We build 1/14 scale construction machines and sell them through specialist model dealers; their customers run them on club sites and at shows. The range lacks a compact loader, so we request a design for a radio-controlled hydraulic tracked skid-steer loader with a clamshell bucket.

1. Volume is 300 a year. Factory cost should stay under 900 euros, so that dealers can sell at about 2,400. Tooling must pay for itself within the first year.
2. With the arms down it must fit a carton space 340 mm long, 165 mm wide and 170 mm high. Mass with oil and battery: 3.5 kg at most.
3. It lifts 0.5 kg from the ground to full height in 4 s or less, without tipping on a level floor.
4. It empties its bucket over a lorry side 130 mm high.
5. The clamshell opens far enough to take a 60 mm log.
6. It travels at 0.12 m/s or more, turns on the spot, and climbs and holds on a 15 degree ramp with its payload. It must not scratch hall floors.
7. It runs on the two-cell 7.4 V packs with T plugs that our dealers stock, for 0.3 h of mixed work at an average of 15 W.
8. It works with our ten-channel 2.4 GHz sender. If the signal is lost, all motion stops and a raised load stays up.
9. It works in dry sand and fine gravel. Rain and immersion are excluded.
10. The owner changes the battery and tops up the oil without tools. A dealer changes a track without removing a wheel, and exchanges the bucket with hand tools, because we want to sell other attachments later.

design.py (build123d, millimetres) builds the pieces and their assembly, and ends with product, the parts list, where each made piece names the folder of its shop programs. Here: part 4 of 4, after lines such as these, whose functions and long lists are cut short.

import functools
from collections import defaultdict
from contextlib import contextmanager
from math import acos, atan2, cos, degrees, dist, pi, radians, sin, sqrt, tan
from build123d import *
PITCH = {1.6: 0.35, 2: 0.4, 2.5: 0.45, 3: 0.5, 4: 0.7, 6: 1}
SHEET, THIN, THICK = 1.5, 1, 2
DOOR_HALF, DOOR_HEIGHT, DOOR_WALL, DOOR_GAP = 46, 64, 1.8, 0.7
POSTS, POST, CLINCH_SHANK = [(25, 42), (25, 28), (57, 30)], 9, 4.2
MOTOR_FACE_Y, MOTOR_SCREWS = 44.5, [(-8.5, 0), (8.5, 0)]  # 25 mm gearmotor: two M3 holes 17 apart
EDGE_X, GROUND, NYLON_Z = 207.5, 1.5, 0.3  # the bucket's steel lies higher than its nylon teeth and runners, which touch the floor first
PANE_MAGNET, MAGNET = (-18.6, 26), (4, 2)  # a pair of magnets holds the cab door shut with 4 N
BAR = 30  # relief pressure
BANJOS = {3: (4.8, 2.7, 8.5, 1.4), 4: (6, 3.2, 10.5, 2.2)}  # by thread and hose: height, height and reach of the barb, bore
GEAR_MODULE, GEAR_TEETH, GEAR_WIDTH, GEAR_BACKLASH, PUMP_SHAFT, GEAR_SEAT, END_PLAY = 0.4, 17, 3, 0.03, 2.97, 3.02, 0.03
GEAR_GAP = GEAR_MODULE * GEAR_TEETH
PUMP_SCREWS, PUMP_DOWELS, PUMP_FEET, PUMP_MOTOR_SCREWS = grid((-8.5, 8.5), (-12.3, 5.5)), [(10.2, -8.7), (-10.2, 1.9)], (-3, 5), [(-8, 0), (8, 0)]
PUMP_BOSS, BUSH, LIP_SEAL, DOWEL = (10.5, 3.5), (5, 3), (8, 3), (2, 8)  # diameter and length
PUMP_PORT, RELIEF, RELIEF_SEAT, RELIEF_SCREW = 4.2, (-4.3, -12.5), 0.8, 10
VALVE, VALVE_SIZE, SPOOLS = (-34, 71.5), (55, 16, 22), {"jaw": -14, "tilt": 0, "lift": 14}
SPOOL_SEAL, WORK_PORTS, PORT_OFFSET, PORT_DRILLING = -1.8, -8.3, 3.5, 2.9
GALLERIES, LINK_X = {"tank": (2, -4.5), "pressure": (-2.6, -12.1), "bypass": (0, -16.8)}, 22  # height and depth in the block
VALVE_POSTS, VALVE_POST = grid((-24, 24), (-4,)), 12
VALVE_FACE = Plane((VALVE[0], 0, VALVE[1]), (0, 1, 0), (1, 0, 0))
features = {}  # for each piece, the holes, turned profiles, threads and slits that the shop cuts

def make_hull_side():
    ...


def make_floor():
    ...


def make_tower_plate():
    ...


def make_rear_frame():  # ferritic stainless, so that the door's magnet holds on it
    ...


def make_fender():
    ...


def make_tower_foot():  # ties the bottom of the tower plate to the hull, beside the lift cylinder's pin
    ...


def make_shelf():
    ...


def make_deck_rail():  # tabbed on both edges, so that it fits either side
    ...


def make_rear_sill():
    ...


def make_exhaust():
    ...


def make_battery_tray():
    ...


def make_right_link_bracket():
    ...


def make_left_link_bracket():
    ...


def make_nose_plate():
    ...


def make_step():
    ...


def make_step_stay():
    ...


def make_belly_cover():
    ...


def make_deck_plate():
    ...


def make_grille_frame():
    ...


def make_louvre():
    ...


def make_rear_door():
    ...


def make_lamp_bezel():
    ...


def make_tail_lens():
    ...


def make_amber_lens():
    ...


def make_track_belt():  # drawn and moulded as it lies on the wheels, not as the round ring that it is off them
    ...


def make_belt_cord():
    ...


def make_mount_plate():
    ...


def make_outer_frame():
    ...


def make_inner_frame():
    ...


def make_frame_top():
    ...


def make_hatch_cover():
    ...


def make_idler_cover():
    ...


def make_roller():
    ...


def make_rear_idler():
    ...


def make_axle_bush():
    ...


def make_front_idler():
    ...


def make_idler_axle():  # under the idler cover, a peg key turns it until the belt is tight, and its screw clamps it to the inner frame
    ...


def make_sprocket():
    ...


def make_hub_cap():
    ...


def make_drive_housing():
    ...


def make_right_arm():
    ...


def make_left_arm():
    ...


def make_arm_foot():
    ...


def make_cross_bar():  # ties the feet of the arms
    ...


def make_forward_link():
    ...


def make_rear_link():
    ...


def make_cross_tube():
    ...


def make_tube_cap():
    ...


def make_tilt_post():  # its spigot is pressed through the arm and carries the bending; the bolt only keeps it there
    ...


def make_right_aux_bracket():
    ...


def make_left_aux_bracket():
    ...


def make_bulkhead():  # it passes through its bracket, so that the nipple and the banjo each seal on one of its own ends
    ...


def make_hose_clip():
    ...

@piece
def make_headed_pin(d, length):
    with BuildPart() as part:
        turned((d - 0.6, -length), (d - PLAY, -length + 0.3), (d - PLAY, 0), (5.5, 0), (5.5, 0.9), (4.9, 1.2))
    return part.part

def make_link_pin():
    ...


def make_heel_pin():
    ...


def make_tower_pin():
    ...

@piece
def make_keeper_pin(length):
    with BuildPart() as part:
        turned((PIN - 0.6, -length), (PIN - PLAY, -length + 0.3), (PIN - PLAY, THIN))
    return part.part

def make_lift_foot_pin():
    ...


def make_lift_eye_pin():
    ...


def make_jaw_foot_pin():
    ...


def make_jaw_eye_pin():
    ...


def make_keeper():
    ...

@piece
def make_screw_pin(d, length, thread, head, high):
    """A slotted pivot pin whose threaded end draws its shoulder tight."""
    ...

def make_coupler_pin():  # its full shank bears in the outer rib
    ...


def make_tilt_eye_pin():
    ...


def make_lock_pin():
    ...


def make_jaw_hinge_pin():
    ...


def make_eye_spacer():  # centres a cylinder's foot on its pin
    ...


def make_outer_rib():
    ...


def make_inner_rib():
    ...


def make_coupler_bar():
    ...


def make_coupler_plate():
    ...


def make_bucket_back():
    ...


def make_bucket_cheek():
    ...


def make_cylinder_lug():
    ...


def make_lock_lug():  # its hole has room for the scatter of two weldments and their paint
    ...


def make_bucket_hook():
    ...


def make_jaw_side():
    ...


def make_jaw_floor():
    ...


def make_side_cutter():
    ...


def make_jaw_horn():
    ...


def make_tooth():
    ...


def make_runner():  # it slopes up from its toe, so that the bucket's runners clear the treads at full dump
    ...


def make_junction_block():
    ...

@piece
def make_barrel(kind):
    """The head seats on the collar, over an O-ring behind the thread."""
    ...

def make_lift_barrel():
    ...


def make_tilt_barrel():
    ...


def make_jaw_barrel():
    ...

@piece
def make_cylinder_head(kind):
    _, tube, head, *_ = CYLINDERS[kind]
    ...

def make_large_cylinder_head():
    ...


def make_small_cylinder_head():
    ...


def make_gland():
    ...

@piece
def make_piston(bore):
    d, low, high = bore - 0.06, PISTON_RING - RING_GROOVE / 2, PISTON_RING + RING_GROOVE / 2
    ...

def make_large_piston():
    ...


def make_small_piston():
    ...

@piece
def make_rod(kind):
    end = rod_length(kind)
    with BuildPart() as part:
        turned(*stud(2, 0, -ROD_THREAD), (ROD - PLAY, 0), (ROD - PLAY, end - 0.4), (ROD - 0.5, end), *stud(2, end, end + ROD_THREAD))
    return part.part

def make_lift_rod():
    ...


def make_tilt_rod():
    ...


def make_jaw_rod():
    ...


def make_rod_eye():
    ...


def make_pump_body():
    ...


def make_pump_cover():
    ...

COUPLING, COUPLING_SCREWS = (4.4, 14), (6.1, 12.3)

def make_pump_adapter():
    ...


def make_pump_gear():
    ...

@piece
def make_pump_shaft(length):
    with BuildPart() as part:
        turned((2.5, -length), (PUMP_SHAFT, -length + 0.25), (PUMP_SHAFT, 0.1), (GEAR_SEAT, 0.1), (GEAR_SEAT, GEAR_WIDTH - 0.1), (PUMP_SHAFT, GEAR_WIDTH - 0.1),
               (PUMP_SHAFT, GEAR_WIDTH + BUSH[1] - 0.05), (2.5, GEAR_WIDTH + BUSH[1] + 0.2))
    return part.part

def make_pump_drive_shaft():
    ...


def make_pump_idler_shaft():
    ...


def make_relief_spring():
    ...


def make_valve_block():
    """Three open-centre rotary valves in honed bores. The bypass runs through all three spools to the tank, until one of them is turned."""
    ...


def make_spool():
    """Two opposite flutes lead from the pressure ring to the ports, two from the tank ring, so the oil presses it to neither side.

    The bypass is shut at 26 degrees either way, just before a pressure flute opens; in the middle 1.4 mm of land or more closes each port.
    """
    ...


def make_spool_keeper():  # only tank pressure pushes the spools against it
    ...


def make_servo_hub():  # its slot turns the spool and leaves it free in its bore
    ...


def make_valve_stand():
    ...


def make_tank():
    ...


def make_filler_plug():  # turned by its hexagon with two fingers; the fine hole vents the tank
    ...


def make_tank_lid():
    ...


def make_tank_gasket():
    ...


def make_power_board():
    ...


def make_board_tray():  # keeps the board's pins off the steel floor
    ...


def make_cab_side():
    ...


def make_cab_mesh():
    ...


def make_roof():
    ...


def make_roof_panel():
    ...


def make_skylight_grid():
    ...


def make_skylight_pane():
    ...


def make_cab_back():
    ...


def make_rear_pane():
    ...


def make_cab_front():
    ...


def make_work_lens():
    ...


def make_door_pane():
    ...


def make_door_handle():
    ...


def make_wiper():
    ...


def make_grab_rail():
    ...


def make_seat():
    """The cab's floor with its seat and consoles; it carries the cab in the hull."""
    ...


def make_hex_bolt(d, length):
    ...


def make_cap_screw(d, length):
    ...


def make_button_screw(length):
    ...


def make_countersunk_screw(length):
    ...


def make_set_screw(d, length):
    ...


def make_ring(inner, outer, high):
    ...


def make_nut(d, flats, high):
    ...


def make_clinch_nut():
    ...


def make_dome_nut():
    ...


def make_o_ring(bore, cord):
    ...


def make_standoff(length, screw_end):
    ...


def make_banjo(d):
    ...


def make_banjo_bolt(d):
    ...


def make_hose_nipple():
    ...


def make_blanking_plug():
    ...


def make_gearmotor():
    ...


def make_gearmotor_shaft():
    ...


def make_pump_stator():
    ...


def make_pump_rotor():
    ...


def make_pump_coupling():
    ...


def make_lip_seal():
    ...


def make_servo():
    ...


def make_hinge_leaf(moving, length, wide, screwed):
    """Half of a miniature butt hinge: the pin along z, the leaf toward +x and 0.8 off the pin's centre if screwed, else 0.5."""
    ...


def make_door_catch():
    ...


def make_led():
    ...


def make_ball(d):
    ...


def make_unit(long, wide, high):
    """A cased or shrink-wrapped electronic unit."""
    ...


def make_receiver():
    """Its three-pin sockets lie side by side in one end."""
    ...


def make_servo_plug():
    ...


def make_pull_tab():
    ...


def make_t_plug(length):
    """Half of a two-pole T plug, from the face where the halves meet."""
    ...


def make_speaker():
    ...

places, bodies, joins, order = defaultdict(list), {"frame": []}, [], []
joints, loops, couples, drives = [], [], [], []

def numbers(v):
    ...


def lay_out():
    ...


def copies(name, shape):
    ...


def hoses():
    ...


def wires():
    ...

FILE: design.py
def made(name, material, finish, threads_of=None, **more):
    entry = {"folder": name.lower().replace(" ", "_"), "material": material, "finish": finish, **more}
    if threads_of is not None:
        ends = lambda f: (f["at"], Vector(f["at"]) + Vector(f["along"]) * f["depth"]) if "at" in f else ((0, 0, f["end"]), (0, 0, f["tip"]))
        entry["threads"] = [{"male": f["kind"] == "thread", "d": f["d"], "pitch": f["pitch"], "from": numbers(ends(f)[0]), "to": numbers(ends(f)[1])} for f in features[id(threads_of)] if f["kind"] in ("tap", "thread")]
    return entry


def thread(d, z0, z1, male=True, p=(0, 0), pitch=None):
    return {"male": male, "d": d, "pitch": pitch or PITCH[d], "from": [*p, z0], "to": [*p, z1]}


def in_valve(*point):
    return numbers(VALVE_FACE.from_local_coords(point))


def hex_bolt(d, length, cuts=False):
    kind = f"thread-forming hexagon head screw {d} x {length}" if cuts else f"model hexagon bolt M{d} x {length}, small head"
    return {"bought": kind + ", stainless A2", "material": "stainless steel 304", "finish": "stainless steel", "threads": [thread(d, 0, -length, pitch=-PITCH[d] if cuts else None)]}


def unit(name, finish, grams, threads=None, material=None):
    return {"bought": name, "finish": finish, "grams": grams, **({"threads": threads} if threads else {}), **({"material": material} if material else {})}


YELLOW, BLACK, ANODISED = "#e6d200 paint", "#22252b paint", "#26282c anodised"
STAINLESS, FREE_CUTTING, ALLOY, SHEET_ALLOY, BRASS = "stainless steel 304", "stainless steel 303", "aluminium 6061-T6", "aluminium 5052-H32", "brass C360"
PIN_STEEL = "free-cutting steel 11SMnPb30"

if __name__ == "__main__":
    lay_out()
    assembly = Compound(children=[
        *copies("Hull side", make_hull_side()),  # Hull side
        *copies("Floor", make_floor()),  # Floor
        *copies("Tower plate", make_tower_plate()),  # Tower plate
        *copies("Tower foot", make_tower_foot()),  # Tower foot
        *copies("Fender", make_fender()),  # Fender
        *copies("Shelf", make_shelf()),  # Shelf
        *copies("Deck rail", make_deck_rail()),  # Deck rail
        *copies("Battery tray", make_battery_tray()),  # Battery tray
        *copies("Nose plate", make_nose_plate()),  # Nose plate
        *copies("Rear frame", make_rear_frame()),  # Rear frame
        *copies("Rear sill", make_rear_sill()),  # Rear sill
        *copies("Exhaust", make_exhaust()),  # Exhaust
        *copies("Step", make_step()),  # Step
        *copies("Step stay", make_step_stay()),  # Step stay
        *copies("Deck plate", make_deck_plate()),  # Deck plate
        *copies("Right link bracket", make_right_link_bracket()),  # Right link bracket
        *copies("Left link bracket", make_left_link_bracket()),  # Left link bracket
        *copies("Rear door", make_rear_door()),  # Rear door
        *copies("Grille frame", make_grille_frame()),  # Grille frame
        *copies("Belly cover", make_belly_cover()),  # Belly cover
        *copies("Louvre", make_louvre()),  # Louvre
        *copies("Lamp bezel", make_lamp_bezel()),  # Lamp bezel
        *copies("Tail lens", make_tail_lens()),  # Tail lens
        *copies("Work lens", make_work_lens()),  # Work lens
        *copies("Amber lens", make_amber_lens()),  # Amber lens
        *copies("Track belt", make_track_belt()),  # Track belt
        *copies("Mount plate", make_mount_plate()),  # Mount plate
        *copies("Inner frame", make_inner_frame()),  # Inner frame
        *copies("Outer frame", make_outer_frame()),  # Outer frame
        *copies("Frame top", make_frame_top()),  # Frame top
        *copies("Hatch cover", make_hatch_cover()),  # Hatch cover
        *copies("Idler cover", make_idler_cover()),  # Idler cover
        *copies("Roller", make_roller()),  # Roller
        *copies("Rear idler", make_rear_idler()),  # Rear idler
        *copies("Axle bush", make_axle_bush()),  # Axle bush
        *copies("Front idler", make_front_idler()),  # Front idler
        *copies("Idler axle", make_idler_axle()),  # Idler axle
        *copies("Sprocket", make_sprocket()),  # Sprocket
        *copies("Hub cap", make_hub_cap()),  # Hub cap
        *copies("Drive housing", make_drive_housing()),  # Drive housing
        *copies("Right arm", make_right_arm()),  # Right arm
        *copies("Left arm", make_left_arm()),  # Left arm
        *copies("Arm foot", make_arm_foot()),  # Arm foot
        *copies("Cross bar", make_cross_bar()),  # Cross bar
        *copies("Forward link", make_forward_link()),  # Forward link
        *copies("Rear link", make_rear_link()),  # Rear link
        *copies("Cross tube", make_cross_tube()),  # Cross tube
        *copies("Right aux bracket", make_right_aux_bracket()),  # Right aux bracket
        *copies("Left aux bracket", make_left_aux_bracket()),  # Left aux bracket
        *copies("Tube cap", make_tube_cap()),  # Tube cap
        *copies("Tilt post", make_tilt_post()),  # Tilt post
        *copies("Bulkhead", make_bulkhead()),  # Bulkhead
        *copies("Hose clip", make_hose_clip()),  # Hose clip
        *copies("Link pin", make_link_pin()),  # Link pin
        *copies("Heel pin", make_heel_pin()),  # Heel pin
        *copies("Tower pin", make_tower_pin()),  # Tower pin
        *copies("Lift foot pin", make_lift_foot_pin()),  # Lift foot pin
        *copies("Lift eye pin", make_lift_eye_pin()),  # Lift eye pin
        *copies("Jaw foot pin", make_jaw_foot_pin()),  # Jaw foot pin
        *copies("Jaw eye pin", make_jaw_eye_pin()),  # Jaw eye pin
        *copies("Keeper", make_keeper()),  # Keeper
        *copies("Eye spacer", make_eye_spacer()),  # Eye spacer
        *copies("Coupler pin", make_coupler_pin()),  # Coupler pin
        *copies("Tilt eye pin", make_tilt_eye_pin()),  # Tilt eye pin
        *copies("Lock pin", make_lock_pin()),  # Lock pin
        *copies("Jaw hinge pin", make_jaw_hinge_pin()),  # Jaw hinge pin
        *copies("Outer rib", make_outer_rib()),  # Outer rib
        *copies("Inner rib", make_inner_rib()),  # Inner rib
        *copies("Coupler bar", make_coupler_bar()),  # Coupler bar
        *copies("Coupler plate", make_coupler_plate()),  # Coupler plate
        *copies("Bucket back", make_bucket_back()),  # Bucket back
        *copies("Bucket cheek", make_bucket_cheek()),  # Bucket cheek
        *copies("Cylinder lug", make_cylinder_lug()),  # Cylinder lug
        *copies("Lock lug", make_lock_lug()),  # Lock lug
        *copies("Bucket hook", make_bucket_hook()),  # Bucket hook
        *copies("Jaw side", make_jaw_side()),  # Jaw side
        *copies("Jaw floor", make_jaw_floor()),  # Jaw floor
        *copies("Side cutter", make_side_cutter()),  # Side cutter
        *copies("Jaw horn", make_jaw_horn()),  # Jaw horn
        *copies("Tooth", make_tooth()),  # Tooth
        *copies("Runner", make_runner()),  # Runner
        *copies("Junction block", make_junction_block()),  # Junction block
        *copies("Lift barrel", make_lift_barrel()),  # Lift barrel
        *copies("Lift rod", make_lift_rod()),  # Lift rod
        *copies("Tilt barrel", make_tilt_barrel()),  # Tilt barrel
        *copies("Tilt rod", make_tilt_rod()),  # Tilt rod
        *copies("Jaw barrel", make_jaw_barrel()),  # Jaw barrel
        *copies("Jaw rod", make_jaw_rod()),  # Jaw rod
        *copies("Large cylinder head", make_large_cylinder_head()),  # Large cylinder head
        *copies("Small cylinder head", make_small_cylinder_head()),  # Small cylinder head
        *copies("Large piston", make_large_piston()),  # Large piston
        *copies("Small piston", make_small_piston()),  # Small piston
        *copies("Gland", make_gland()),  # Gland
        *copies("Rod eye", make_rod_eye()),  # Rod eye
        *copies("Pump body", make_pump_body()),  # Pump body
        *copies("Pump cover", make_pump_cover()),  # Pump cover
        *copies("Pump adapter", make_pump_adapter()),  # Pump adapter
        *copies("Pump gear", make_pump_gear()),  # Pump gear
        *copies("Pump drive shaft", make_pump_drive_shaft()),  # Pump drive shaft
        *copies("Pump idler shaft", make_pump_idler_shaft()),  # Pump idler shaft
        *copies("Relief spring", make_relief_spring()),  # Relief spring
        *copies("Valve block", make_valve_block()),  # Valve block
        *copies("Spool", make_spool()),  # Spool
        *copies("Spool keeper", make_spool_keeper()),  # Spool keeper
        *copies("Servo hub", make_servo_hub()),  # Servo hub
        *copies("Valve stand", make_valve_stand()),  # Valve stand
        *copies("Board tray", make_board_tray()),  # Board tray
        *copies("Tank", make_tank()),  # Tank
        *copies("Tank lid", make_tank_lid()),  # Tank lid
        *copies("Tank gasket", make_tank_gasket()),  # Tank gasket
        *copies("Filler plug", make_filler_plug()),  # Filler plug
        *copies("Power board", make_power_board()),  # Power board
        *copies("Cab side", make_cab_side()),  # Cab side
        *copies("Cab mesh", make_cab_mesh()),  # Cab mesh
        *copies("Roof panel", make_roof_panel()),  # Roof panel
        *copies("Skylight grid", make_skylight_grid()),  # Skylight grid
        *copies("Wiper", make_wiper()),  # Wiper
        *copies("Roof", make_roof()),  # Roof
        *copies("Cab back", make_cab_back()),  # Cab back
        *copies("Cab front", make_cab_front()),  # Cab front
        *copies("Seat", make_seat()),  # Seat
        *copies("Door handle", make_door_handle()),  # Door handle
        *copies("Skylight pane", make_skylight_pane()),  # Skylight pane
        *copies("Rear pane", make_rear_pane()),  # Rear pane
        *copies("Door pane", make_door_pane()),  # Door pane
        *copies("Grab rail", make_grab_rail()),  # Grab rail
        *copies("Hex bolt M1.6x2.5", make_hex_bolt(1.6, 2.5)),  # Hex bolt M1.6x2.5
        *copies("Hex bolt M1.6x3", make_hex_bolt(1.6, 3)),  # Hex bolt M1.6x3
        *copies("Hex bolt M1.6x4", make_hex_bolt(1.6, 4)),  # Hex bolt M1.6x4
        *copies("Hex bolt M2x3", make_hex_bolt(2, 3)),  # Hex bolt M2x3
        *copies("Hex bolt M2x4", make_hex_bolt(2, 4)),  # Hex bolt M2x4
        *copies("Hex bolt M2x9", make_hex_bolt(2, 9)),  # Hex bolt M2x9
        *copies("Hex bolt M3x5", make_hex_bolt(3, 5)),  # Hex bolt M3x5
        *copies("Hex bolt M3x25", make_hex_bolt(3, 25)),  # Hex bolt M3x25
        *copies("Trim screw 1.6x4", make_hex_bolt(1.6, 4)),  # Trim screw 1.6x4
        *copies("Trim screw 1.6x5", make_hex_bolt(1.6, 5)),  # Trim screw 1.6x5
        *copies("Trim screw 1.6x6", make_hex_bolt(1.6, 6)),  # Trim screw 1.6x6
        *copies("Trim screw 2x6", make_hex_bolt(2, 6)),  # Trim screw 2x6
        *copies("Cap screw M1.6x3", make_cap_screw(1.6, 3)),  # Cap screw M1.6x3
        *copies("Cap screw M1.6x4", make_cap_screw(1.6, 4)),  # Cap screw M1.6x4
        *copies("Cap screw M2x4", make_cap_screw(2, 4)),  # Cap screw M2x4
        *copies("Cap screw M2x5", make_cap_screw(2, 5)),  # Cap screw M2x5
        *copies("Cap screw M2x6", make_cap_screw(2, 6)),  # Cap screw M2x6
        *copies("Cap screw M2x20", make_cap_screw(2, 20)),  # Cap screw M2x20
        *copies("Cap screw M2x25", make_cap_screw(2, 25)),  # Cap screw M2x25
        *copies("Cap screw M2.5x20", make_cap_screw(2.5, 20)),  # Cap screw M2.5x20
        *copies("Cap screw M3x6", make_cap_screw(3, 6)),  # Cap screw M3x6
        *copies("Button screw M2.5x3", make_button_screw(3)),  # Button screw M2.5x3
        *copies("Button screw M2.5x5", make_button_screw(5)),  # Button screw M2.5x5
        *copies("Countersunk screw M3x6", make_countersunk_screw(6)),  # Countersunk screw M3x6
        *copies("Set screw M2x2", make_set_screw(2, 2)),  # Set screw M2x2
        *copies("Set screw M2x6", make_set_screw(2, 6)),  # Set screw M2x6
        *copies("Set screw M3x3", make_set_screw(3, 3)),  # Set screw M3x3
        *copies("Thin nut M3", make_nut(3, 5.5, 1.5)),  # Thin nut M3
        *copies("Clinch nut M3", make_clinch_nut()),  # Clinch nut M3
        *copies("Nut M2", make_nut(2, 4, 1.6)),  # Nut M2
        *copies("Washer M2", make_ring(2.2, 5, 0.3)),  # Washer M2
        *copies("Washer M3", make_ring(3.2, 7, 0.5)),  # Washer M3
        *copies("Washer M4", make_ring(4.3, 9, 0.8)),  # Washer M4
        *copies("Relief ball", make_ball(2.5)),  # Relief ball
        *copies("Relief screw", make_set_screw(4, RELIEF_SCREW)),  # Relief screw
        *copies("Dome nut M4", make_dome_nut()),  # Dome nut M4
        *copies("Sealing washer", make_ring(4.2, 8, 1)),  # Sealing washer
        *copies("Pump dowel", make_ring(0, *DOWEL)),  # Pump dowel
        *copies("Pump bush", make_ring(3, BUSH[0] + 0.02, BUSH[1])),  # Pump bush
        *copies("Shaft seal", make_lip_seal()),  # Shaft seal
        *copies("Pump coupling", make_pump_coupling()),  # Pump coupling
        *copies("LED", make_led()),  # LED
        *copies("O-ring 3.2x1", make_o_ring(3.2, 1)),  # O-ring 3.2x1
        *copies("O-ring 4x1", make_o_ring(4, 1)),  # O-ring 4x1
        *copies("O-ring 6x1", make_o_ring(6, 1)),  # O-ring 6x1
        *copies("O-ring 7x1", make_o_ring(7, 1)),  # O-ring 7x1
        *copies("O-ring 16x1.5", make_o_ring(16, 1.5)),  # O-ring 16x1.5
        *copies("Rod seal", make_o_ring(2.9, 1)),  # Rod seal
        *copies("Valve post", make_standoff(VALVE_POST, 4)),  # Valve post
        *copies("Standoff", make_standoff(POST, 6)),  # Standoff
        *copies("Banjo", make_banjo(3)),  # Banjo
        *copies("Banjo bolt", make_banjo_bolt(3)),  # Banjo bolt
        *copies("Suction banjo", make_banjo(4)),  # Suction banjo
        *copies("Suction banjo bolt", make_banjo_bolt(4)),  # Suction banjo bolt
        *copies("Hose nipple", make_hose_nipple()),  # Hose nipple
        *copies("Blanking plug", make_blanking_plug()),  # Blanking plug
        *copies("Bearing inner ring", make_ring(8, 9.98, 3.5)),  # Bearing inner ring
        *copies("Bearing outer ring", make_ring(10.02, 12, 3.5)),  # Bearing outer ring
        *copies("Gearmotor", make_gearmotor()),  # Gearmotor
        *copies("Gearmotor shaft", make_gearmotor_shaft()),  # Gearmotor shaft
        *copies("Pump motor stator", make_pump_stator()),  # Pump motor stator
        *copies("Pump motor rotor", make_pump_rotor()),  # Pump motor rotor
        *copies("Servo", make_servo()),  # Servo
        *copies("Servo spline", make_ring(0, 4.8, 6.4)),  # Servo spline
        *copies("Door hinge fixed leaf", make_hinge_leaf(False, 7.5, 10, True)),  # Door hinge fixed leaf
        *copies("Door hinge moving leaf", make_hinge_leaf(True, 7.5, 10, True)),  # Door hinge moving leaf
        *copies("Cab hinge fixed leaf", make_hinge_leaf(False, 4.3, 6, False)),  # Cab hinge fixed leaf
        *copies("Cab hinge moving leaf", make_hinge_leaf(True, 4.3, 6, False)),  # Cab hinge moving leaf
        *copies("Door catch", make_door_catch()),  # Door catch
        *copies("Door magnet", make_ring(0, *MAGNET)),  # Door magnet
        *copies("Battery", make_unit(55, 28, 11)),  # Battery
        *copies("Pull tab", make_pull_tab()),  # Pull tab
        *copies("Pump controller", make_unit(42, 21, 7)),  # Pump controller
        *copies("Receiver", make_receiver()),  # Receiver
        *copies("Servo plug", make_servo_plug()),  # Servo plug
        *copies("Track controller", make_unit(22, 17, 6)),  # Track controller
        *copies("Sound module", make_unit(26, 16, 5)),  # Sound module
        *copies("Speaker", make_speaker()),  # Speaker
        *copies("Belt cord", make_belt_cord()),  # Belt cord
        *copies("Battery pad", make_unit(57, 29, THIN)),  # Battery pad
        *copies("Foam pad", make_unit(14, 14, THIN)),  # Foam pad
        *copies("Supply plug", make_t_plug(7)),  # Supply plug
        *copies("Battery plug", make_t_plug(14)),  # Battery plug
        *copies("Battery buffer", make_unit(8, 40, 7)),  # Battery buffer
    ])

    product = {
        "name": "Radio-controlled hydraulic tracked skid-steer loader, 1/14 scale model",
        "yearly": 300,
        "pieces": {
            "Hull side": made("Hull side", STAINLESS, YELLOW),
            "Floor": made("Floor", STAINLESS, YELLOW),
            "Tower plate": made("Tower plate", STAINLESS, YELLOW),
            "Tower foot": made("Tower foot", STAINLESS, YELLOW),
            "Fender": made("Fender", STAINLESS, YELLOW),
            "Shelf": made("Shelf", STAINLESS, YELLOW),
            "Deck rail": made("Deck rail", STAINLESS, YELLOW),
            "Battery tray": made("Battery tray", STAINLESS, YELLOW),
            "Nose plate": made("Nose plate", STAINLESS, YELLOW),
            "Rear frame": made("Rear frame", "stainless steel 430", YELLOW),
            "Rear sill": made("Rear sill", STAINLESS, BLACK),
            "Exhaust": made("Exhaust", STAINLESS, BLACK),
            "Step": made("Step", STAINLESS, BLACK),
            "Step stay": made("Step stay", STAINLESS, BLACK),
            "Deck plate": made("Deck plate", STAINLESS, BLACK),
            "Right link bracket": made("Right link bracket", ALLOY, BLACK),
            "Left link bracket": made("Left link bracket", ALLOY, BLACK),
            "Rear door": made("Rear door", "PA12", YELLOW),
            "Grille frame": made("Grille frame", "PA12", YELLOW),
            "Belly cover": made("Belly cover", "PA12", BLACK),
            "Louvre": made("Louvre", "PA12", BLACK),
            "Lamp bezel": made("Lamp bezel", "PA12", BLACK),
            "Tail lens": made("Tail lens", "resin", "clear"),
            "Work lens": made("Work lens", "resin", "clear"),
            "Amber lens": made("Amber lens", "resin", "#f08a1c plastic"),
            "Track belt": made("Track belt", "rubber NR", "#25282c rubber"),
            "Mount plate": made("Mount plate", SHEET_ALLOY, BLACK),
            "Inner frame": made("Inner frame", STAINLESS, BLACK),
            "Outer frame": made("Outer frame", STAINLESS, BLACK),
            "Frame top": made("Frame top", STAINLESS, BLACK),
            "Hatch cover": made("Hatch cover", STAINLESS, BLACK),
            "Idler cover": made("Idler cover", STAINLESS, BLACK),
            "Roller": made("Roller", FREE_CUTTING, "stainless steel"),
            "Rear idler": made("Rear idler", FREE_CUTTING, "stainless steel"),
            "Axle bush": made("Axle bush", BRASS, "brass"),
            "Front idler": made("Front idler", BRASS, "brass"),
            "Idler axle": made("Idler axle", FREE_CUTTING, "stainless steel"),
            "Sprocket": made("Sprocket", ALLOY, ANODISED),
            "Hub cap": made("Hub cap", ALLOY, ANODISED),
            "Drive housing": made("Drive housing", ALLOY, ANODISED),
            "Right arm": made("Right arm", ALLOY, BLACK),
            "Left arm": made("Left arm", ALLOY, BLACK),
            "Arm foot": made("Arm foot", ALLOY, BLACK),
            "Cross bar": made("Cross bar", ALLOY, BLACK),
            "Forward link": made("Forward link", ALLOY, BLACK),
            "Rear link": made("Rear link", ALLOY, BLACK),
            "Cross tube": made("Cross tube", ALLOY, BLACK),
            "Right aux bracket": made("Right aux bracket", ALLOY, BLACK, make_right_aux_bracket()),
            "Left aux bracket": made("Left aux bracket", ALLOY, BLACK, make_left_aux_bracket()),
            "Tube cap": made("Tube cap", STAINLESS, YELLOW),
            "Tilt post": made("Tilt post", PIN_STEEL, "blackened steel", make_tilt_post()),
            "Bulkhead": made("Bulkhead", ALLOY, ANODISED, make_bulkhead()),
            "Hose clip": made("Hose clip", "PA12", BLACK),
            "Link pin": made("Link pin", PIN_STEEL, "nickel"),
            "Heel pin": made("Heel pin", PIN_STEEL, "nickel"),
            "Tower pin": made("Tower pin", PIN_STEEL, "nickel"),
            "Lift foot pin": made("Lift foot pin", PIN_STEEL, "nickel"),
            "Lift eye pin": made("Lift eye pin", PIN_STEEL, "nickel"),
            "Jaw foot pin": made("Jaw foot pin", PIN_STEEL, "nickel"),
            "Jaw eye pin": made("Jaw eye pin", PIN_STEEL, "nickel"),
            "Keeper": made("Keeper", STAINLESS, "stainless steel"),
            "Eye spacer": made("Eye spacer", BRASS, "brass"),
            "Coupler pin": made("Coupler pin", PIN_STEEL, "nickel", make_coupler_pin()),
            "Tilt eye pin": made("Tilt eye pin", PIN_STEEL, "nickel", make_tilt_eye_pin()),
            "Lock pin": made("Lock pin", PIN_STEEL, "nickel", make_lock_pin()),
            "Jaw hinge pin": made("Jaw hinge pin", PIN_STEEL, "nickel", make_jaw_hinge_pin()),
            "Outer rib": made("Outer rib", STAINLESS, BLACK),
            "Inner rib": made("Inner rib", STAINLESS, BLACK, make_inner_rib()),
            "Coupler bar": made("Coupler bar", STAINLESS, BLACK),
            "Coupler plate": made("Coupler plate", STAINLESS, BLACK),
            "Bucket back": made("Bucket back", STAINLESS, BLACK),
            "Bucket cheek": made("Bucket cheek", STAINLESS, BLACK),
            "Cylinder lug": made("Cylinder lug", STAINLESS, BLACK),
            "Lock lug": made("Lock lug", STAINLESS, BLACK),
            "Bucket hook": made("Bucket hook", STAINLESS, BLACK),
            "Jaw side": made("Jaw side", STAINLESS, BLACK),
            "Jaw floor": made("Jaw floor", STAINLESS, BLACK),
            "Side cutter": made("Side cutter", STAINLESS, BLACK),
            "Jaw horn": made("Jaw horn", ALLOY, BLACK, make_jaw_horn()),
            "Tooth": made("Tooth", "PA12", "black plastic"),
            "Runner": made("Runner", "PA12", "black plastic"),
            "Junction block": made("Junction block", BRASS, "brass"),
            "Lift barrel": made("Lift barrel", FREE_CUTTING, "stainless steel", make_lift_barrel()),
            "Lift rod": made("Lift rod", FREE_CUTTING, "stainless steel", make_lift_rod()),
            "Tilt barrel": made("Tilt barrel", FREE_CUTTING, "stainless steel", make_tilt_barrel()),
            "Tilt rod": made("Tilt rod", FREE_CUTTING, "stainless steel", make_tilt_rod()),
            "Jaw barrel": made("Jaw barrel", FREE_CUTTING, "stainless steel", make_jaw_barrel()),
            "Jaw rod": made("Jaw rod", FREE_CUTTING, "stainless steel", make_jaw_rod()),
            "Large cylinder head": made("Large cylinder head", ALLOY, ANODISED, make_large_cylinder_head()),
            "Small cylinder head": made("Small cylinder head", FREE_CUTTING, "stainless steel", make_small_cylinder_head()),
            "Large piston": made("Large piston", BRASS, "brass", make_large_piston()),
            "Small piston": made("Small piston", BRASS, "brass", make_small_piston()),
            "Gland": made("Gland", BRASS, "brass", make_gland()),
            "Rod eye": made("Rod eye", STAINLESS, "stainless steel", make_rod_eye()),
            "Pump body": made("Pump body", "aluminium 7075-T6", "aluminium", make_pump_body()),
            "Pump cover": made("Pump cover", "aluminium 7075-T6", "aluminium"),
            "Pump adapter": made("Pump adapter", ALLOY, ANODISED),
            "Pump gear": made("Pump gear", "steel C45", "steel"),
            "Pump drive shaft": made("Pump drive shaft", "bearing steel 100Cr6", "steel"),
            "Pump idler shaft": made("Pump idler shaft", "bearing steel 100Cr6", "steel"),
            "Relief spring": made("Relief spring", STAINLESS, "stainless steel"),
            "Valve block": made("Valve block", BRASS, "brass"),
            "Spool": made("Spool", FREE_CUTTING, "stainless steel"),
            "Spool keeper": made("Spool keeper", STAINLESS, "stainless steel"),
            "Servo hub": made("Servo hub", BRASS, "brass"),
            "Valve stand": made("Valve stand", STAINLESS, "stainless steel"),
            "Board tray": made("Board tray", "PA12", "white plastic"),
            "Tank": made("Tank", ALLOY, "aluminium", make_tank()),
            "Tank lid": made("Tank lid", SHEET_ALLOY, "aluminium"),
            "Tank gasket": made("Tank gasket", "rubber NBR", "black rubber"),
            "Filler plug": made("Filler plug", BRASS, "brass", make_filler_plug()),
            "Power board": made("Power board", "FR4", "green plastic"),
            "Cab side": made("Cab side", SHEET_ALLOY, YELLOW),
            "Cab mesh": made("Cab mesh", STAINLESS, BLACK),
            "Roof panel": made("Roof panel", STAINLESS, BLACK),
            "Skylight grid": made("Skylight grid", STAINLESS, BLACK),
            "Wiper": made("Wiper", STAINLESS, BLACK),
            "Roof": made("Roof", "PA12", YELLOW),
            "Cab back": made("Cab back", "PA12", YELLOW),
            "Cab front": made("Cab front", "PA12", YELLOW),
            "Seat": made("Seat", "PA12", "dark grey paint"),
            "Door handle": made("Door handle", "PA12", "dark grey paint"),
            "Skylight pane": made("Skylight pane", "PET", "clear"),
            "Rear pane": made("Rear pane", "PET", "clear"),
            "Door pane": made("Door pane", "resin", "clear"),
            "Grab rail": made("Grab rail", STAINLESS, YELLOW),
            "Hex bolt M1.6x2.5": hex_bolt(1.6, 2.5),
            "Hex bolt M1.6x3": hex_bolt(1.6, 3),
            "Hex bolt M1.6x4": hex_bolt(1.6, 4),
            "Hex bolt M2x3": hex_bolt(2, 3),
            "Hex bolt M2x4": hex_bolt(2, 4),
            "Hex bolt M2x9": hex_bolt(2, 9),
            "Hex bolt M3x5": hex_bolt(3, 5),
            "Hex bolt M3x25": hex_bolt(3, 25),
            "Trim screw 1.6x4": hex_bolt(1.6, 4, cuts=True),
            "Trim screw 1.6x5": hex_bolt(1.6, 5, cuts=True),
            "Trim screw 1.6x6": hex_bolt(1.6, 6, cuts=True),
            "Trim screw 2x6": hex_bolt(2, 6, cuts=True),
            "Cap screw M1.6x3": {"bought": "ISO4762 M1.6x3", "finish": "stainless steel"},
            "Cap screw M1.6x4": {"bought": "ISO4762 M1.6x4", "finish": "stainless steel"},
            "Cap screw M2x4": {"bought": "ISO4762 M2x4"},
            "Cap screw M2x5": {"bought": "ISO4762 M2x5"},
            "Cap screw M2x6": {"bought": "ISO4762 M2x6"},
            "Cap screw M2x20": {"bought": "ISO4762 M2x20"},
            "Cap screw M2x25": {"bought": "ISO4762 M2x25"},
            "Cap screw M2.5x20": {"bought": "ISO4762 M2.5x20"},
            "Cap screw M3x6": {"bought": "ISO4762 M3x6"},
            "Button screw M2.5x3": {"bought": "ISO7380 M2.5x3", "finish": "blackened steel"},
            "Button screw M2.5x5": {"bought": "ISO7380 M2.5x5", "finish": "blackened steel"},
            "Countersunk screw M3x6": {"bought": "ISO10642 M3x6"},
            "Set screw M2x2": {"bought": "ISO4026 M2x2", "finish": "blackened steel"},
            "Set screw M2x6": {"bought": "ISO4026 M2x6", "finish": "blackened steel"},
            "Set screw M3x3": {"bought": "ISO4026 M3x3", "finish": "blackened steel"},
            "Thin nut M3": {"bought": "ISO4035 M3"},
            "Clinch nut M3": {"bought": "CLINCH M3", "material": "hardened stainless steel 420", "finish": "stainless steel"},  # the type for stainless sheet
            "Nut M2": {"bought": "ISO4032 M2"},
            "Washer M2": {"bought": "ISO7089 M2"},
            "Washer M3": {"bought": "ISO7089 M3", "finish": BLACK},
            "Washer M4": {"bought": "ISO7089 M4", "finish": BLACK},
            "Relief ball": {"bought": "BALL 2.5"},
            "Relief screw": {"bought": "ISO4026 M4x10"},
            "Dome nut M4": {"bought": "DIN1587 M4"},
            "Sealing washer": unit("sealing washer DIN 7603 A, 4 x 8 x 1", "copper", 0.3, material="copper"),
            "Pump dowel": {"bought": "ISO2338 2x8"},
            "Pump bush": unit("sintered bronze bush 3 x 5 x 3", "bronze", 0.25, material="sintered bronze"),
            "Shaft seal": unit("rotary shaft lip seal 3 x 8 x 3, NBR", "black rubber", 0.3, material="rubber NBR"),
            "Pump coupling": unit("Oldham coupling 8 x 9.6, bores 3 and 3, 0.2 N m", "aluminium", 1.1,
                                  [{"male": False, "d": 2, "pitch": PITCH[2], "from": [0, 4, z], "to": [0, 1.2, z]} for z in COUPLING_SCREWS], ALLOY),
            "LED": {"bought": "LED 3"},
            "O-ring 3.2x1": {"bought": "ORING 3.2x1", "material": "rubber NBR"},
            "O-ring 4x1": {"bought": "ORING 4x1", "material": "rubber NBR"},
            "O-ring 6x1": {"bought": "ORING 6x1", "material": "rubber NBR"},
            "O-ring 7x1": {"bought": "ORING 7x1", "material": "rubber NBR"},
            "O-ring 16x1.5": {"bought": "ORING 16x1.5", "material": "rubber NBR"},
            "Rod seal": {"bought": "ORING 2.9x1", "material": "rubber NBR"},
            "Valve post": unit("hexagon standoff M3 x 12 + 4, male and female", "brass", 2.4, [thread(3, 0, -4), thread(3, VALVE_POST, VALVE_POST - 6, False)], BRASS),
            "Standoff": unit("hexagon standoff M3 x 9, male and female", "brass", 2, [thread(3, 0, -6), thread(3, POST, POST - 6, False)], BRASS),
            "Banjo": unit("model hydraulics banjo fitting M3 for 3 mm hose, with its hollow bolt, seals and sleeve", "chrome", 1, material=BRASS),
            "Banjo bolt": unit("model hydraulics banjo fitting M3 for 3 mm hose, with its hollow bolt, seals and sleeve", "chrome", 0.5, [thread(3, 0.5 - BANJOS[3][0], -2 - BANJOS[3][0])], BRASS),
            "Suction banjo": unit("model hydraulics banjo fitting M4 for 4 mm hose, with its hollow bolt, seals and sleeve", "chrome", 1.8, material=BRASS),
            "Suction banjo bolt": unit("model hydraulics banjo fitting M4 for 4 mm hose, with its hollow bolt, seals and sleeve", "chrome", 0.9, [thread(4, 0.5 - BANJOS[4][0], -3 - BANJOS[4][0])], BRASS),
            "Hose nipple": unit("model hydraulics straight nipple M3 for 3 mm hose, with seal and sleeve", "chrome", 0.8, [thread(3, 0, -3.8)], BRASS),
            "Blanking plug": unit("blanking plug M3 with sealing face", "chrome", 0.4, [thread(3, 0, -2.5)], BRASS),
            "Bearing inner ring": unit("ball bearing MR128-2RS, 8 x 12 x 3.5", "steel", 0.5),
            "Bearing outer ring": unit("ball bearing MR128-2RS, 8 x 12 x 3.5", "steel", 0.6),
            "Gearmotor": unit("brushed DC gear motor 25 mm, 7.4 V, 100:1, 90 rpm, 1.5 A stalled, with suppression capacitors and a 4 x 20 D shaft", "steel", 72, [thread(3, 0, -4, False, p) for p in MOTOR_SCREWS]),
            "Gearmotor shaft": unit("brushed DC gear motor 25 mm, 7.4 V, 100:1, 90 rpm, 1.5 A stalled, with suppression capacitors and a 4 x 20 D shaft", "steel", 3),
            "Pump motor stator": unit("brushless outrunner motor 2208, 1100 KV, 7.4 V, 25 W", "#e08a1e paint", 22, [thread(2, 0, 4, False, p) for p in PUMP_MOTOR_SCREWS]),
            "Pump motor rotor": unit("brushless outrunner motor 2208, 1100 KV, 7.4 V, 25 W", "chrome", 16),
            "Servo": unit("metal gear micro servo 23 x 12, 5 V, 0.2 N m, with potentiometer and a knurled 4.8 spline", "black plastic", 13),
            "Servo spline": unit("metal gear micro servo 23 x 12, 5 V, 0.2 N m, with potentiometer and a knurled 4.8 spline", "brass", 1),
            "Door hinge fixed leaf": unit("miniature butt hinge 10 x 15, stainless", "stainless steel", 0.4, material=STAINLESS),
            "Door hinge moving leaf": unit("miniature butt hinge 10 x 15, stainless", "stainless steel", 0.4, material=STAINLESS),
            "Cab hinge fixed leaf": unit("miniature butt hinge 6 x 9, stainless", "stainless steel", 0.12, material=STAINLESS),
            "Cab hinge moving leaf": unit("miniature butt hinge 6 x 9, stainless", "stainless steel", 0.12, material=STAINLESS),
            "Door catch": unit("miniature magnet catch 5 x 10, 4 N", "black plastic", 2, [thread(1.6, 12 - DOOR_WALL, 7, False, (0, v)) for v in (-2.5, 2.5)]),
            "Door magnet": {"bought": "MAGNET 4x2"},
            "Battery": unit("lithium polymer battery 2S 7.4 V 0.8 Ah 25C, with protection and thermistor", "#2b4f9e plastic", 42),
            "Pull tab": unit("self-adhesive woven pull tab 14 x 18", "red fabric", 0.1, material="fabric"),
            "Pump controller": unit("brushless speed controller 20 A, 2S, with 5 V 2 A regulator and low-voltage cut-off", "black plastic", 19),
            "Receiver": unit("10-channel 2.4 GHz receiver, 5 V, with failsafe and wire antenna", "black plastic", 12),
            "Servo plug": unit("three-pin servo plug, 2.54 pitch, keyed", "black plastic", 0.3),
            "Track controller": unit("reversible brushed speed controller 10 A, 2S", "red plastic", 7),
            "Sound module": unit("sound controller board with amplifier, 7.4 V 2 W", "green plastic", 5),
            "Speaker": unit("loudspeaker 23 mm, 8 ohm 2 W", "black plastic", 6),
            "Belt cord": unit("endless woven aramid band 12 x 0.4, 335.4 long, rubberised", "#25282c rubber", 1.6, material="fabric"),
            "Battery pad": unit("self-adhesive non-slip foam pad 57 x 29 x 1", "dark grey foam", 0.3, material="foam"),
            "Foam pad": unit("double-sided foam pad 14 x 14 x 1", "dark grey foam", 0.1, material="foam"),
            "Supply plug": unit("two-pole T plug and socket, 40 A", "red plastic", 1.5),
            "Battery plug": unit("two-pole T plug and socket, 40 A", "red plastic", 2.5),
            "Battery buffer": unit("self-adhesive foam strip 8 x 40 x 7", "dark grey foam", 0.5, material="foam"),
        },
        "bodies": bodies,
        "joins": joins,
        "joints": joints,
        "loops": loops,
        "couples": couples,
        "drives": drives,

        "tools": [{"on": "Jaw floor-1", "at": [180, 0, GROUND + SHEET], "payload_kg": 0.5}],
        # 7.4 V rail: the 2S battery, 20 A, whose own protection guards the sleeved 16 AWG lead through the T plug to the power board and its 15 A fuse. From there, each by a two-core lead:
        #   pump controller (20 A, 16 AWG, cuts out at a stall) by three 18 AWG phases to the pump motor (12 A at most);
        #   left and right track controller (each behind a 2 A resettable fuse, 22 AWG) to the gearmotors (1.5 A stalled);
        #   sound module (0.3 A, behind a 0.5 A resettable fuse) to the speaker; two work lamps and two tail lamps (12 mA each, 19 mA shorted, through the board's resistors).
        # 5 V rail: the pump controller's 2 A regulator to the receiver, and from its sockets to the three valve servos (0.6 A stalled each).
        # Signals: receiver to the three controllers, the servos and the sound module. There is no stop button: the receiver's failsafe stops all motors and centres the valves.
        # Oil: tank, pump, valve, and from each valve section to both ends of a pair of cylinders; back from the valve to the tank. With the sticks centred all of it takes the bypass, at about 2 bar.
        "cables": hoses() + wires(),
        "order": order,
        # The pockets' depth sets the gears' end play.
        "tolerances": {"Pump body": {"general": "ISO 2768-mK", "datums": [[0, 7, 0]], "features": [{"at": [0, (BUSH[0] + GEAR_GAP) / 4, -GEAR_WIDTH - END_PLAY], "place": 0.015}]}},
        "show": [{"move": {"left track": 360, "right track": 360}, "seconds": 1}, {"move": {"left tilt": -4, "tilt spool": -45, "pump": 720}, "seconds": 0.6},
                 {"move": {"left lift": 44, "left tilt": 7, "tilt spool": 20, "lift spool": 45, "pump": 2880}, "seconds": 2},
                 {"move": {"left jaw": -12, "left tilt": 18, "lift spool": 0, "tilt spool": 45, "jaw spool": -45, "pump": 3960}, "seconds": 1},
                 {"move": {"left jaw": 0, "left tilt": 0, "left lift": 0, "lift spool": -45, "tilt spool": -45, "jaw spool": 45, "pump": 5400}, "seconds": 1.6},
                 {"move": {"left track": 0, "right track": 720, "lift spool": 0, "tilt spool": 0, "jaw spool": 0}, "seconds": 0.8}],
        "spec": {"grams": 2700, "size": [305, 151, 152], "volts": 7.4, "watts": 15, "run_hours": 0.3,
                 "loads": [{"in": "Tank-1", "bar": 0.1}, *({"in": copy, "bar": BAR} for copy in ("Pump body-1", "Valve block-1", "Lift barrel-1", "Tilt barrel-1", "Jaw barrel-1")),
                           {"on": "Jaw floor-1", "newtons": 15}, {"joint": "cab door", "newtons": 2}, {"joint": "rear door", "newtons": 5}],
                 "flows": [{"of": "oil", "bar": BAR, "in": in_valve(-25, *GALLERIES["pressure"]), "out": in_valve(SPOOLS["lift"] - PORT_OFFSET, 5, WORK_PORTS),
                            "open": {"lift spool": 45}, "shut": {"lift spool": 0}, "bore": 1},
                           {"of": "oil", "bar": BAR, "in": in_valve(-25, *GALLERIES["pressure"]), "out": in_valve(25, *GALLERIES["tank"]),
                            "open": {"lift spool": 0}, "shut": {"lift spool": 45}, "bore": 1}]},
    }
